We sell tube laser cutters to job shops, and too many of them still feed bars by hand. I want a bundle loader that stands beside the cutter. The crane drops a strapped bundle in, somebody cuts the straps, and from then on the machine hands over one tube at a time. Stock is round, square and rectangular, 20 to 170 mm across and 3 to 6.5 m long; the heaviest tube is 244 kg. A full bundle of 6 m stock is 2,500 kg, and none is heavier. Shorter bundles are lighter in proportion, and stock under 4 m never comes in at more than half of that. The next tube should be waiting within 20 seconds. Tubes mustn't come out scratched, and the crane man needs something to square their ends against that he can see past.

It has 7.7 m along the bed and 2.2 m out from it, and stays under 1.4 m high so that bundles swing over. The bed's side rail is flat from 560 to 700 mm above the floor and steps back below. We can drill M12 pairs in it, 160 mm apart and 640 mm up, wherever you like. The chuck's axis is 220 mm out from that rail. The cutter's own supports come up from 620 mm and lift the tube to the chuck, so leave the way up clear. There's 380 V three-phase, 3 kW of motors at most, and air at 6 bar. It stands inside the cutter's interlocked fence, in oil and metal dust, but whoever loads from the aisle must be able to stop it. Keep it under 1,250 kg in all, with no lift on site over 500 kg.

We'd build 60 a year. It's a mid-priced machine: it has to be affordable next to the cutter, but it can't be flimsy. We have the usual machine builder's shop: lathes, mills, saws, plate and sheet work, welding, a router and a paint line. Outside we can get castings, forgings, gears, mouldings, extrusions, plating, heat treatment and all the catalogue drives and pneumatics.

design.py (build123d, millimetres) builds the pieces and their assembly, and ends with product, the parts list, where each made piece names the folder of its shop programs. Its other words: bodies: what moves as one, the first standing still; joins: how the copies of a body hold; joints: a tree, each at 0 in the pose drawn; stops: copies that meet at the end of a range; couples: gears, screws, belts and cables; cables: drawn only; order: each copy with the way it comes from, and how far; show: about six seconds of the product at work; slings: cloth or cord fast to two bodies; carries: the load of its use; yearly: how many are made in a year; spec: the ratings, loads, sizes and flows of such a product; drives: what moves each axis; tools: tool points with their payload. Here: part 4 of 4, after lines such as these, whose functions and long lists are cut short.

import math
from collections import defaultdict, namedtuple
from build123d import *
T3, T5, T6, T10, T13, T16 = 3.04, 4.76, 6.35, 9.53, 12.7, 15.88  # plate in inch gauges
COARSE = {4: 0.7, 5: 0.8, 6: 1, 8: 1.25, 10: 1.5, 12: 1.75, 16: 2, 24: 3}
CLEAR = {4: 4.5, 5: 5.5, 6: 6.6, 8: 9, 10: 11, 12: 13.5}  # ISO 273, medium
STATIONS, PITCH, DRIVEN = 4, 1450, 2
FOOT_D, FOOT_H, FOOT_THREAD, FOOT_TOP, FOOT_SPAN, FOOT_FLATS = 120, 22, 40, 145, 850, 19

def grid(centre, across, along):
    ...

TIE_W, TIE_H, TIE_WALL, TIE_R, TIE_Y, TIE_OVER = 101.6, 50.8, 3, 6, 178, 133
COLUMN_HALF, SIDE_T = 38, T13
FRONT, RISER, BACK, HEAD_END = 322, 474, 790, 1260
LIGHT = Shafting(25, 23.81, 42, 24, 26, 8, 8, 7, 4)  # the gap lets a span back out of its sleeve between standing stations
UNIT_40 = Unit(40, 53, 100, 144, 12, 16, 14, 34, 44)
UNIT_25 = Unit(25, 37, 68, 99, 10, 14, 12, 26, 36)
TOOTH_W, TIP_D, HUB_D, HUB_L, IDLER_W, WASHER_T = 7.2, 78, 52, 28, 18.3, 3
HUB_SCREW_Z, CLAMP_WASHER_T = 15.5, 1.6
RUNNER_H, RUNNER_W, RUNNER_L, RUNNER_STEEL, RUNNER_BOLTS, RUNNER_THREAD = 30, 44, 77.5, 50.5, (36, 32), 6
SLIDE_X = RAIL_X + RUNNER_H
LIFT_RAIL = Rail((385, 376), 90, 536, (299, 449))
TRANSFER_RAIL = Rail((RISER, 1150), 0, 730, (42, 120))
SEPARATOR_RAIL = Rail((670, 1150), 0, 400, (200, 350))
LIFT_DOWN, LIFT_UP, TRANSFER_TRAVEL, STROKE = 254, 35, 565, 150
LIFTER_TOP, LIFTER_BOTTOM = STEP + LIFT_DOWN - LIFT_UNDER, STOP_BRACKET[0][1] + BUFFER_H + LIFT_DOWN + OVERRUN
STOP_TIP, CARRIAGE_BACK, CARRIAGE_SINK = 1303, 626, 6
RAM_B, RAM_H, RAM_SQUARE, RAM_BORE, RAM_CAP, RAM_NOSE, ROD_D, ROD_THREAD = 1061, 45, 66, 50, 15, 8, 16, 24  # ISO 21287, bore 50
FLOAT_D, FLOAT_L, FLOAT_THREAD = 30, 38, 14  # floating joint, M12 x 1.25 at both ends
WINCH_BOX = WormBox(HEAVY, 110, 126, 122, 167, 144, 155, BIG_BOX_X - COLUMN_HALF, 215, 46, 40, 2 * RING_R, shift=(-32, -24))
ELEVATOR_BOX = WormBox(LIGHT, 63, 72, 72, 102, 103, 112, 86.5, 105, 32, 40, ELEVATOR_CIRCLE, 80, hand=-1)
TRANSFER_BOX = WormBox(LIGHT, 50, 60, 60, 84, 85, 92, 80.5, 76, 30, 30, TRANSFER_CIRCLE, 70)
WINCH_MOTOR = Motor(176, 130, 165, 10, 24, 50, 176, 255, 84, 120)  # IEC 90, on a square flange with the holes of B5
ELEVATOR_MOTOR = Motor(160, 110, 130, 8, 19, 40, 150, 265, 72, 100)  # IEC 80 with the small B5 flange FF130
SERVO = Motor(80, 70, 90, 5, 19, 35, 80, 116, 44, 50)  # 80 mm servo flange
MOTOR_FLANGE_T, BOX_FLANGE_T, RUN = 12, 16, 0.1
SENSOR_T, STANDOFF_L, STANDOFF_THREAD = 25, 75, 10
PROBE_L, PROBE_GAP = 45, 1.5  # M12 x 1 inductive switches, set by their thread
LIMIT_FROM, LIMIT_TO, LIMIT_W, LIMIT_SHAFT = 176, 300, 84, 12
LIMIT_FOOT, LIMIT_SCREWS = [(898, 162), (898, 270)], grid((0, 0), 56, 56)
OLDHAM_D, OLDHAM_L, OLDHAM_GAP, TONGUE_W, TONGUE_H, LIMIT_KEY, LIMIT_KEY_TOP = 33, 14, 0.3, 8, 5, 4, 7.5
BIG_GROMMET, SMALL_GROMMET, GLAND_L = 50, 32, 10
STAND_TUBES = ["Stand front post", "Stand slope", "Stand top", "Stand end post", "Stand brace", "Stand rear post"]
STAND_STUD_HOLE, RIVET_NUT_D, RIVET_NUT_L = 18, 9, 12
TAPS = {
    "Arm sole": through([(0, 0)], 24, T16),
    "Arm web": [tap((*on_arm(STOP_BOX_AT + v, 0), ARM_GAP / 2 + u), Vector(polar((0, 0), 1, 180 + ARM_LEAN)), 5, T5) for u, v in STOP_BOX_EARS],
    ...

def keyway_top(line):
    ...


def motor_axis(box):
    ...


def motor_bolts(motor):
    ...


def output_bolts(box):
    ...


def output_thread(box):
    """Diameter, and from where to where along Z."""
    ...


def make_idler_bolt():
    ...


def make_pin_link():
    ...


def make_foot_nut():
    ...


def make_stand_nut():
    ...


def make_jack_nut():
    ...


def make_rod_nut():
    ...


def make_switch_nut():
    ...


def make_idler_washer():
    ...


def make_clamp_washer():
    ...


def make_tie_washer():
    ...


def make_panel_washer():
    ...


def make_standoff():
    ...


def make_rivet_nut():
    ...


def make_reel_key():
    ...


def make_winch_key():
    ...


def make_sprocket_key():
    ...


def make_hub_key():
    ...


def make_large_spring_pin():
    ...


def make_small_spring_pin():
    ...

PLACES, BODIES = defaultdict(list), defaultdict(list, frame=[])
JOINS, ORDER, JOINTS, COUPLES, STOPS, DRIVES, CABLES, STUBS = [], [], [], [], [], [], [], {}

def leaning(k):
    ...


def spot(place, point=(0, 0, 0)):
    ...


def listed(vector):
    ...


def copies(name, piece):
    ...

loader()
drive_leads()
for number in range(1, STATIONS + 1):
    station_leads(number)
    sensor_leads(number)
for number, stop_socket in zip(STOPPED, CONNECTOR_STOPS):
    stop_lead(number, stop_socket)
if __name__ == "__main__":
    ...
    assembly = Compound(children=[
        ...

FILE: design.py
        *copies("Idler bolt", make_idler_bolt()),  # Idler bolt
        *copies("Foot nut", make_foot_nut()),  # Foot nut

        *copies("Stand nut", make_stand_nut()),  # Stand nut
        *copies("Jack nut", make_jack_nut()),  # Jack nut
        *copies("Rod nut", make_rod_nut()),  # Rod nut
        *copies("Switch nut", make_switch_nut()),  # Switch nut
        *copies("Idler washer", make_idler_washer()),  # Idler washer
        *copies("Clamp washer", make_clamp_washer()),  # Clamp washer
        *copies("Tie washer", make_tie_washer()),  # Tie washer
        *copies("Panel washer", make_panel_washer()),  # Panel washer
        *copies("Standoff", make_standoff()),  # Standoff
        *copies("Rivet nut", make_rivet_nut()),  # Rivet nut
        *copies("Pin link", make_pin_link()),  # Pin link
        *copies("Reel key", make_reel_key()),  # Reel key
        *copies("Winch key", make_winch_key()),  # Winch key
        *copies("Sprocket key", make_sprocket_key()),  # Sprocket key
        *copies("Hub key", make_hub_key()),  # Hub key
        *copies("Large spring pin", make_large_spring_pin()),  # Large spring pin
        *copies("Small spring pin", make_small_spring_pin()),  # Small spring pin
    ])


# ================================================================ the product
S235, S355, C45, HDPE = "mild steel S235", "structural steel S355", "steel C45", "HDPE"
GREY, WHITE, SILVER, RED, GREEN, TEAL = "#8b828c paint", "#ecebe8 paint", "#c6c5c8 paint", "#b24c5a paint", "#2ed23a plastic", "#8fdccf paint"
ZINC, TAN, BLACK = "zinc steel", "#d2b276 paint", "blackened steel"


def thread(start, end, d, male=False, pitch=None):
    return {"male": male, "d": d, "pitch": pitch or COARSE[d], "from": listed(start), "to": listed(end)}


def made(material, finish, *names):
    pieces = {name: {"folder": name.lower().replace(" ", "_").replace("-", "_"), "material": material, "finish": finish} for name in names}
    for name in names:
        if TAPS.get(name):
            pieces[name]["threads"] = [thread(one.at, one.at + one.along * one.depth, one.d, pitch=one.pitch) for one in TAPS[name]]
    return pieces


def bought(name, finish, grams, threads=(), material="steel"):
    return {"bought": name, "material": material, "finish": finish, "grams": grams, **({"threads": list(threads)} if threads else {})}


def drive_parts(name, box, motor, reducer, engine, finishes, grams):
    axis, (d, start, end) = motor_axis(box), output_thread(box)
    threads = [thread((*p, start), (*p, end), d) for p in output_bolts(box)]
    threads += [thread(spot(axis, (*p, box.face)), spot(axis, (*p, box.face - MOTOR_FLANGE_T)), motor.bolt) for p in motor_bolts(motor)]
    return {
        f"{name} reducer": bought(reducer, finishes[0], grams[0], threads, "cast iron" if box is WINCH_BOX else "aluminium"),
        f"{name} worm wheel": bought(reducer, "steel", grams[1]),
        f"{name} worm": bought(reducer, "steel", grams[2]),
        f"{name} motor": bought(engine, finishes[1], grams[3], material="aluminium"),
        f"{name} rotor": bought(engine, "steel", grams[4]),
    }


def bearing_unit(size, unit, grams):
    name = f"oval flange ball bearing unit FYTB {unit.bore}, sealed insert"
    return {
        f"{size} flange bearing": bought(name, TEAL, grams[0], material="cast iron"),
        f"{size} bearing insert": bought(name, "steel", grams[1], [thread((unit.ring / 2, 0, unit.reach - 5), (unit.bore / 2, 0, unit.reach - 5), 6)]),
    }


def each(piece):
    return [f"{piece}-{n + 1}" for n in range(len(PLACES[piece]))]


RAILS = "profile rail guide HGR20 with HGH20 blocks"
RAM = "compact pneumatic cylinder ISO 21287, bore 50, stroke 150, 6 bar, male rod thread, foot mounts, reed switch"
IDLER = "idler sprocket 08B-1, 18 teeth, with sealed ball bearing"
LIMIT = "geared cam limit switch with absolute encoder, 24 V"
WINCH_GEAR = "helical worm gear reducer size 110, 120:1 (3:1 and 40:1), 950 N m, hollow shaft 40, output flange"
STOP = "emergency stop button 24 V in a surface box, two NC contacts, M12 socket"
ALIGNING = "self-aligning ball bearing 2205-2RS"
PUSH, PULL = ({f"separator {k + 1}": end for k in range(STATIONS)} for end in (STROKE, 0))

product = {
    "name": "Bundle loading robot for a tube laser cutter",
    "yearly": 60,
    "pieces": {
        **made(S355, GREY, "Arm cheek"),
        **made(S235, GREY, "Cross web", "Lifter side", "Reel side", "Back web", "Column sole", "Jack lug", "Buffer lug", "End stop", "Lifter plate", "Transfer carriage", "Home bracket"),
        **made(S235, SILVER, "Arm web", "Arm sole", "Spacer pin", "Step web", "Head web", "Bed bracket", "Roller gusset", "Reel shield", "Keeper pin", "Stop bracket", "Lifter apron"),
        **made(S355, SILVER, "Arm flange", "Column flange", "Anchor pin", "Roller axle"),
        **made(S235, WHITE, "Tie tube", "Tie pad", "Top sensor bracket", "Step sensor bracket", "Limit bracket"),
        **made(S235, SILVER, *STAND_TUBES, "Stand transom", "Stand outrigger", "Stand sill", "Stand pad"),
        **made("PC", "clear", "Alignment panel"),
        **made(S235, RED, "Separator plate", "Separator yoke", "Separator bar"),
        **{"Grey " + name.lower(): piece for name, piece in made(S235, GREY, "Separator plate", "Separator yoke", "Separator bar").items()},
        **made(S235, TAN, "Reel drum", "Reel flange"),
        **made(S235, ZINC, "Sling guide", "Drive dog", "Bearing block", "Take-up block", "Axle cap"),
        **made("aluminium 6061-T6", "aluminium", "Elevator spacer", "Transfer spacer"),
        **made(C45, ZINC, "Sling roller", "Large sleeve", "Small sleeve", "Limit coupling", "Winch span", "Short winch span", "Light span", "Short light span"),
        **made(C45, ZINC, "Reel stub", "Winch stub", "Chain stub", "Drive stub", "Large shell", "Small shell", "Sling clamp"),
        **made(HDPE, GREEN, "Short strip", "Riser strip", "Head strip", "Lifter strip", "Stop strip"),  # UHMW polyethylene
        **drive_parts("Winch", WINCH_BOX, WINCH_MOTOR, WINCH_GEAR, "brake motor IEC 90L, 1.5 kW, 380 V, 1400 rpm, brake 20 N m, thermal protector", (SILVER, "#b4b0b8 paint"), (27000, 10500, 4800, 17000, 6000)),
        "Winch pinion": bought(WINCH_GEAR, "steel", 300),
        **drive_parts("Elevator", ELEVATOR_BOX, ELEVATOR_MOTOR, "worm gear reducer NMRV063, 40:1, hollow shaft 25", "brake motor IEC 80, 0.75 kW, 380 V, 1400 rpm, brake 8 N m, thermal protector, encoder", (SILVER, "#b4b0b8 paint"), (3600, 1900, 900, 10500, 3500)),
        **drive_parts("Transfer", TRANSFER_BOX, SERVO, "worm gear reducer NMRV050, 30:1, hollow shaft 25", "servo motor 80 mm, 750 W, 380 V, 3000 rpm, brake 3.2 N m, absolute encoder", ("#24242a paint", "#d9dcc4 paint"), (2000, 1100, 600, 2100, 700)),
        **bearing_unit("Large", UNIT_40, (1350, 300)),
        **bearing_unit("Small", UNIT_25, (480, 130)),
        "Shaft bearing inner": bought(ALIGNING, "steel", 45),
        "Shaft bearing outer": bought(ALIGNING, "steel", 115),
        "Roller bearing inner": bought("ball bearing 6006-2RS", "steel", 40),
        "Roller bearing outer": bought("ball bearing 6006-2RS", "steel", 80),
        "Oldham disc": bought("torque disc for an Oldham coupling, size 33", "black plastic", 13, material="acetal (POM)"),
        "Oldham hub": bought("Oldham coupling hub, size 33, bore 12 with keyway", "aluminium", 32, [thread((OLDHAM_D / 2, 0, OLDHAM_L / 2), (LIMIT_KEY_TOP, 0, OLDHAM_L / 2), 6)], "aluminium"),
        "Sling": bought("polyester webbing sling 75 mm with a sewn eye and a folded tail, 75 kN", "#f3efcf plastic", 850, material="fabric"),
        "Lift chain": bought("hollow-pin roller chain 08B-1, 84 links", BLACK, 700),
        "Transfer chain": bought("hollow-pin roller chain 08B-1, 122 links", BLACK, 1020),
        "Sprocket": bought("sprocket 08B-1, 18 hardened teeth, bore 25 with keyway", BLACK, 450, [thread((HUB_D / 2, 0, HUB_SCREW_Z), (keyway_top(LIGHT), 0, HUB_SCREW_Z), 6)]),
        "Idler sprocket": bought(IDLER, BLACK, 210),
        "Idler inner ring": bought(IDLER, "steel", 35),
        **{name: bought(RAILS, BLACK, round(2.2 * rail.length)) for name, rail in (("Lift rail", LIFT_RAIL), ("Transfer rail", TRANSFER_RAIL), ("Separator rail", SEPARATOR_RAIL))},
        "Rail block": bought(RAILS, "steel", 300, [thread((*p, RUNNER_H), (*p, RUNNER_H - RUNNER_THREAD), 5) for p in grid((0, 0), *RUNNER_BOLTS)]),
        "Air cylinder": bought(RAM, "aluminium", 1250, material="aluminium"),
        "Piston rod": bought(RAM, "chrome", 500, [thread((0, 0, -RAM_NOSE), (0, 0, -RAM_NOSE - ROD_THREAD), 12, True, 1.25)]),
        "Floating joint": bought("floating joint for a piston rod M12 x 1.25", ZINC, 150, [thread((0, 0, 0), (0, 0, -FLOAT_THREAD), 12, True, 1.25), thread((0, 0, FLOAT_L), (0, 0, FLOAT_L - FLOAT_THREAD - 3), 12, pitch=1.25)]),
        "Station foot": bought("levelling foot M24, pad 120, 30 kN", "#55555a paint", 2350, [thread((0, 0, FOOT_THREAD), (0, 0, FOOT_TOP), 24, True)]),
        "Stand foot": bought("levelling foot M16, pad 80, with anchor lug", ZINC, 800, [thread((0, 0, 40), (0, 0, 120), 16, True)]),
        "Buffer": bought("polyurethane buffer 20 x 15 with M6 stud", "black rubber", 12, [thread((0, 0, 0), (0, 0, -10), 6, True)], "rubber"),
        "Junction box": bought("fieldbus junction box IP67, 24 V, eleven keyed M12 sockets", "black plastic", 450, material="PA6"),
        "Solenoid valve": bought("5/2 solenoid valve 24 V 2 W on a sub-base, push-in fittings", "black plastic", 420, material="aluminium"),
        "Connector box": bought("connector box 380 V 16 A with supply socket, earth stud and air inlet", SILVER, 1300, material="aluminium"),
        "Stop box": bought(STOP, "#e8c420 plastic", 110, material="PC"),
        "Stop button": bought(STOP, "#c0281e plastic", 30, material="PC"),
        "Cable saddle": bought("one-hole cable saddle 26 x 18", ZINC, 13),
        "Home switch": bought("inductive home switch M12, 24 V", "nickel", 30, [thread((0, 0, 0), (0, 0, PROBE_L), 12, True, 1)], "brass"),
        "Top sensor": bought("laser distance sensor 24 V", "white plastic", 110, material="ABS"),
        "Step sensor": bought("photoelectric sensor 24 V", "white plastic", 40, material="ABS"),
        "Beam sensor": bought("miniature laser distance sensor 24 V, 1 m", "black plastic", 20, material="ABS"),
        "Travel switch": bought("flat inductive switch 24 V, 5 mm, NC", "black plastic", 20, material="ABS"),
        "Limit switch": bought(LIMIT, WHITE, 1300, [thread((*p, LIMIT_TO - LIMIT_FROM), (*p, LIMIT_TO - LIMIT_FROM - 10), 5) for p in LIMIT_SCREWS], "aluminium"),
        "Limit switch shaft": bought(LIMIT, "steel", 55),
        **{name: bought(f"rubber grommet for a {hole} mm hole in {wall} mm", "black rubber", 10, material="rubber") for name, hole, wall in (("Large grommet", BIG_GROMMET, SIDE_T), ("Small grommet", SMALL_GROMMET, SIDE_T), ("Lead grommet", CLEAR[12], SIDE_T), ("Web grommet", SMALL_GROMMET, T5), ("Sole grommet", SMALL_GROMMET, T16), ("Tie grommet", SMALL_GROMMET, TIE_WALL))},
        **{name: {"bought": name.replace("Screw", "ISO4762")} for name in PLACES if name.startswith("Screw")},  # with medium thread lock, but not on the sensors' plastic
        **{name: {"bought": name.replace("Set screw", "ISO4026")} for name in PLACES if name.startswith("Set screw")},
        "Strip screw": {"bought": "ISO10642 M5x16"},
        "Panel screw": {"bought": "ISO7380 M6x20"},
        "Clamp screw": {"bought": "ISO10642 M6x20"},
        "Idler bolt": {"bought": "ISO4017 M16x50"},
        "Foot nut": {"bought": "ISO4035 M24"},
        "Stand nut": {"bought": "ISO4035 M16"},
        "Jack nut": {"bought": "ISO4032 M8"},
        "Rod nut": {"bought": "ISO4035 M12x1.25"},
        "Switch nut": {"bought": "ISO4035 M12x1"},
        "Idler washer": {"bought": "ISO7089 M16"},
        "Clamp washer": {"bought": "ISO7089 M8"},
        "Tie washer": {"bought": "ISO7089 M10"},
        "Panel washer": {"bought": "ISO7089 M6"},
        "Standoff": bought("hexagon standoff M5 x 75, male and female", ZINC, 50, [thread((0, 0, 0), (0, 0, -STANDOFF_THREAD), 5, True), thread((0, 0, STANDOFF_L), (0, 0, STANDOFF_L - STANDOFF_THREAD), 5)]),
        "Rivet nut": bought("blind rivet nut M6, knurled, small head", ZINC, 4, [thread((0, 0, RIVET_NUT_L), (0, 0, 0), 6)]),
        "Pin link": bought("08B attachment link with a straight lug and two extended hardened pins", BLACK, 12),
        "Reel key": bought("parallel key DIN 6885 A 12 x 8 x 70", "steel", 51),
        "Winch key": bought("parallel key DIN 6885 A 12 x 8 x 140", "steel", 104),
        "Sprocket key": bought("parallel key DIN 6885 A 8 x 7 x 25", "steel", 10),
        "Hub key": bought("parallel key DIN 6885 A 8 x 7 x 63", "steel", 27),
        "Large spring pin": bought("spring pin ISO 8752 12 x 55", BLACK, 29),
        "Small spring pin": bought("spring pin ISO 8752 8 x 40", BLACK, 9),
    },
    "bodies": BODIES,
    "joins": JOINS,
    "joints": JOINTS,
    "stops": STOPS,
    "couples": COUPLES,
    "slings": [[sling, "frame", "winch"] for sling in each("Sling")],
    "drives": DRIVES,
    # The lifters raise a row of 340 kg at most, which the separators sweep uphill with 2000 N; then one tube of 244 kg lies against the four stops.
    # The stops halt where the tube's middle is under the chuck's axis, which differs with its size. The cutter's supports lift it out,
    # and the stops return when the beams over the heads are clear.
    "tools": [
        {"on": f"{piece}-{k + 1}", "at": listed(spot(leaning(k + 1), point)), "payload_kg": kg / STATIONS}
        for piece, kg, point in (("Lifter plate", 340, (SLIDE_X + T13 / 2, (FRONT + RISER) / 2, LIFTER_TOP)), ("Transfer carriage", 244, (-SLIDE_X - T13 / 2, RISER, STOP_TIP - 15)))
        for k in range(STATIONS)
    ],
    # The cabinet (isolator, breakers, two inverters, servo drive, 24 V supply, safety relay, PLC, air dump valve) stands apart and plugs into the connector box.
    # Rails: 380 V three-phase, 16 A, from the cabinet's drives; 24 V, 5 A, from its supply; air at 6 bar. Each power lead carries its earth,
    # and the connector box's stud earths column 2, the only one with mains. Chains and shafts run open, inside the cutter's interlocked fence.
    #   winch motor     inverter 1, 3.7 A (7 A peak): 11 mm lead, 4 x 1.5 mm2; brake and thermal protector: contactor 1, 7 mm lead.
    #                   It winds until the beams over steps 1 and 2 see a tube, and that over step 3 too with stock of 4 m or more.
    #                   In the last half turn the inverter holds it to 400 N m, and the cam switch ends the stroke
    #   elevator motor  inverter 2, 2 A (4 A peak): 11 mm lead with the brake's pair from contactor 2; encoder and thermal protector: inverter 2, 7 mm lead
    #   transfer servo  servo drive, 2.8 A (8 A peak): 7 mm lead with the brake's pair from the drive's brake output; encoder: 7 mm lead
    #   junction boxes  24 V and fieldbus, box to box through the tie: 7 mm lead. Each has one output (valve) and inputs for two home switches,
    #                   the cylinder's reed switch, the tube sensors (stations 1 and 3), the travel switches and a step beam (station 2) and the winch's limit switch and encoder (station 4)
    #   stop buttons    on arms 1 and 4, 1 m high: 6 mm leads to the connector box. In series with the fence's: two channels to the safety relay, which takes the torque off all drives, drops the brakes and vents the air
    #   valves          8 mm hose, valve to valve through the tie; two 6 mm hoses to each cylinder; spare ports have blanking plugs, which are left out
    "cables": CABLES,
    "order": ORDER,
    # With the first layer just under them the separators skim off a second; the step sensors, beside their lower edge, see that none is left.
    "show": [
        {"move": {"elevator": -398, "winch": 700}, "seconds": 1.6},
        {"move": {"elevator": -290}, "seconds": 0.5},
        {"move": PUSH, "seconds": 0.5},
        {"move": PULL, "seconds": 0.4},
        {"move": {"elevator": -180}, "seconds": 0.5},
        {"move": PUSH, "seconds": 0.5},
        {"move": PULL, "seconds": 0.4},
        {"move": {"elevator": 50}, "seconds": 0.9},
        {"move": {"transfer": 880, "winch": 0}, "seconds": 1.5},
    ],
    "carries": [{"on": each("Anchor pin"), "newtons": 12260}, {"on": each("Sling roller"), "newtons": 12260}],
    "spec": {
        "grams": 1070000,
        "volts": 380,
        "watts": 3000,
        "work": [
            {"drive": "elevator", "by": "motor", "out": "lifter 1", "travel": 275, "newtons": 3020, "rated": 145000},
            {"drive": "transfer", "by": "motor", "out": "carriage 1", "travel": TRANSFER_TRAVEL, "newtons": 1000, "rated": 52000},
        ],
    },
}
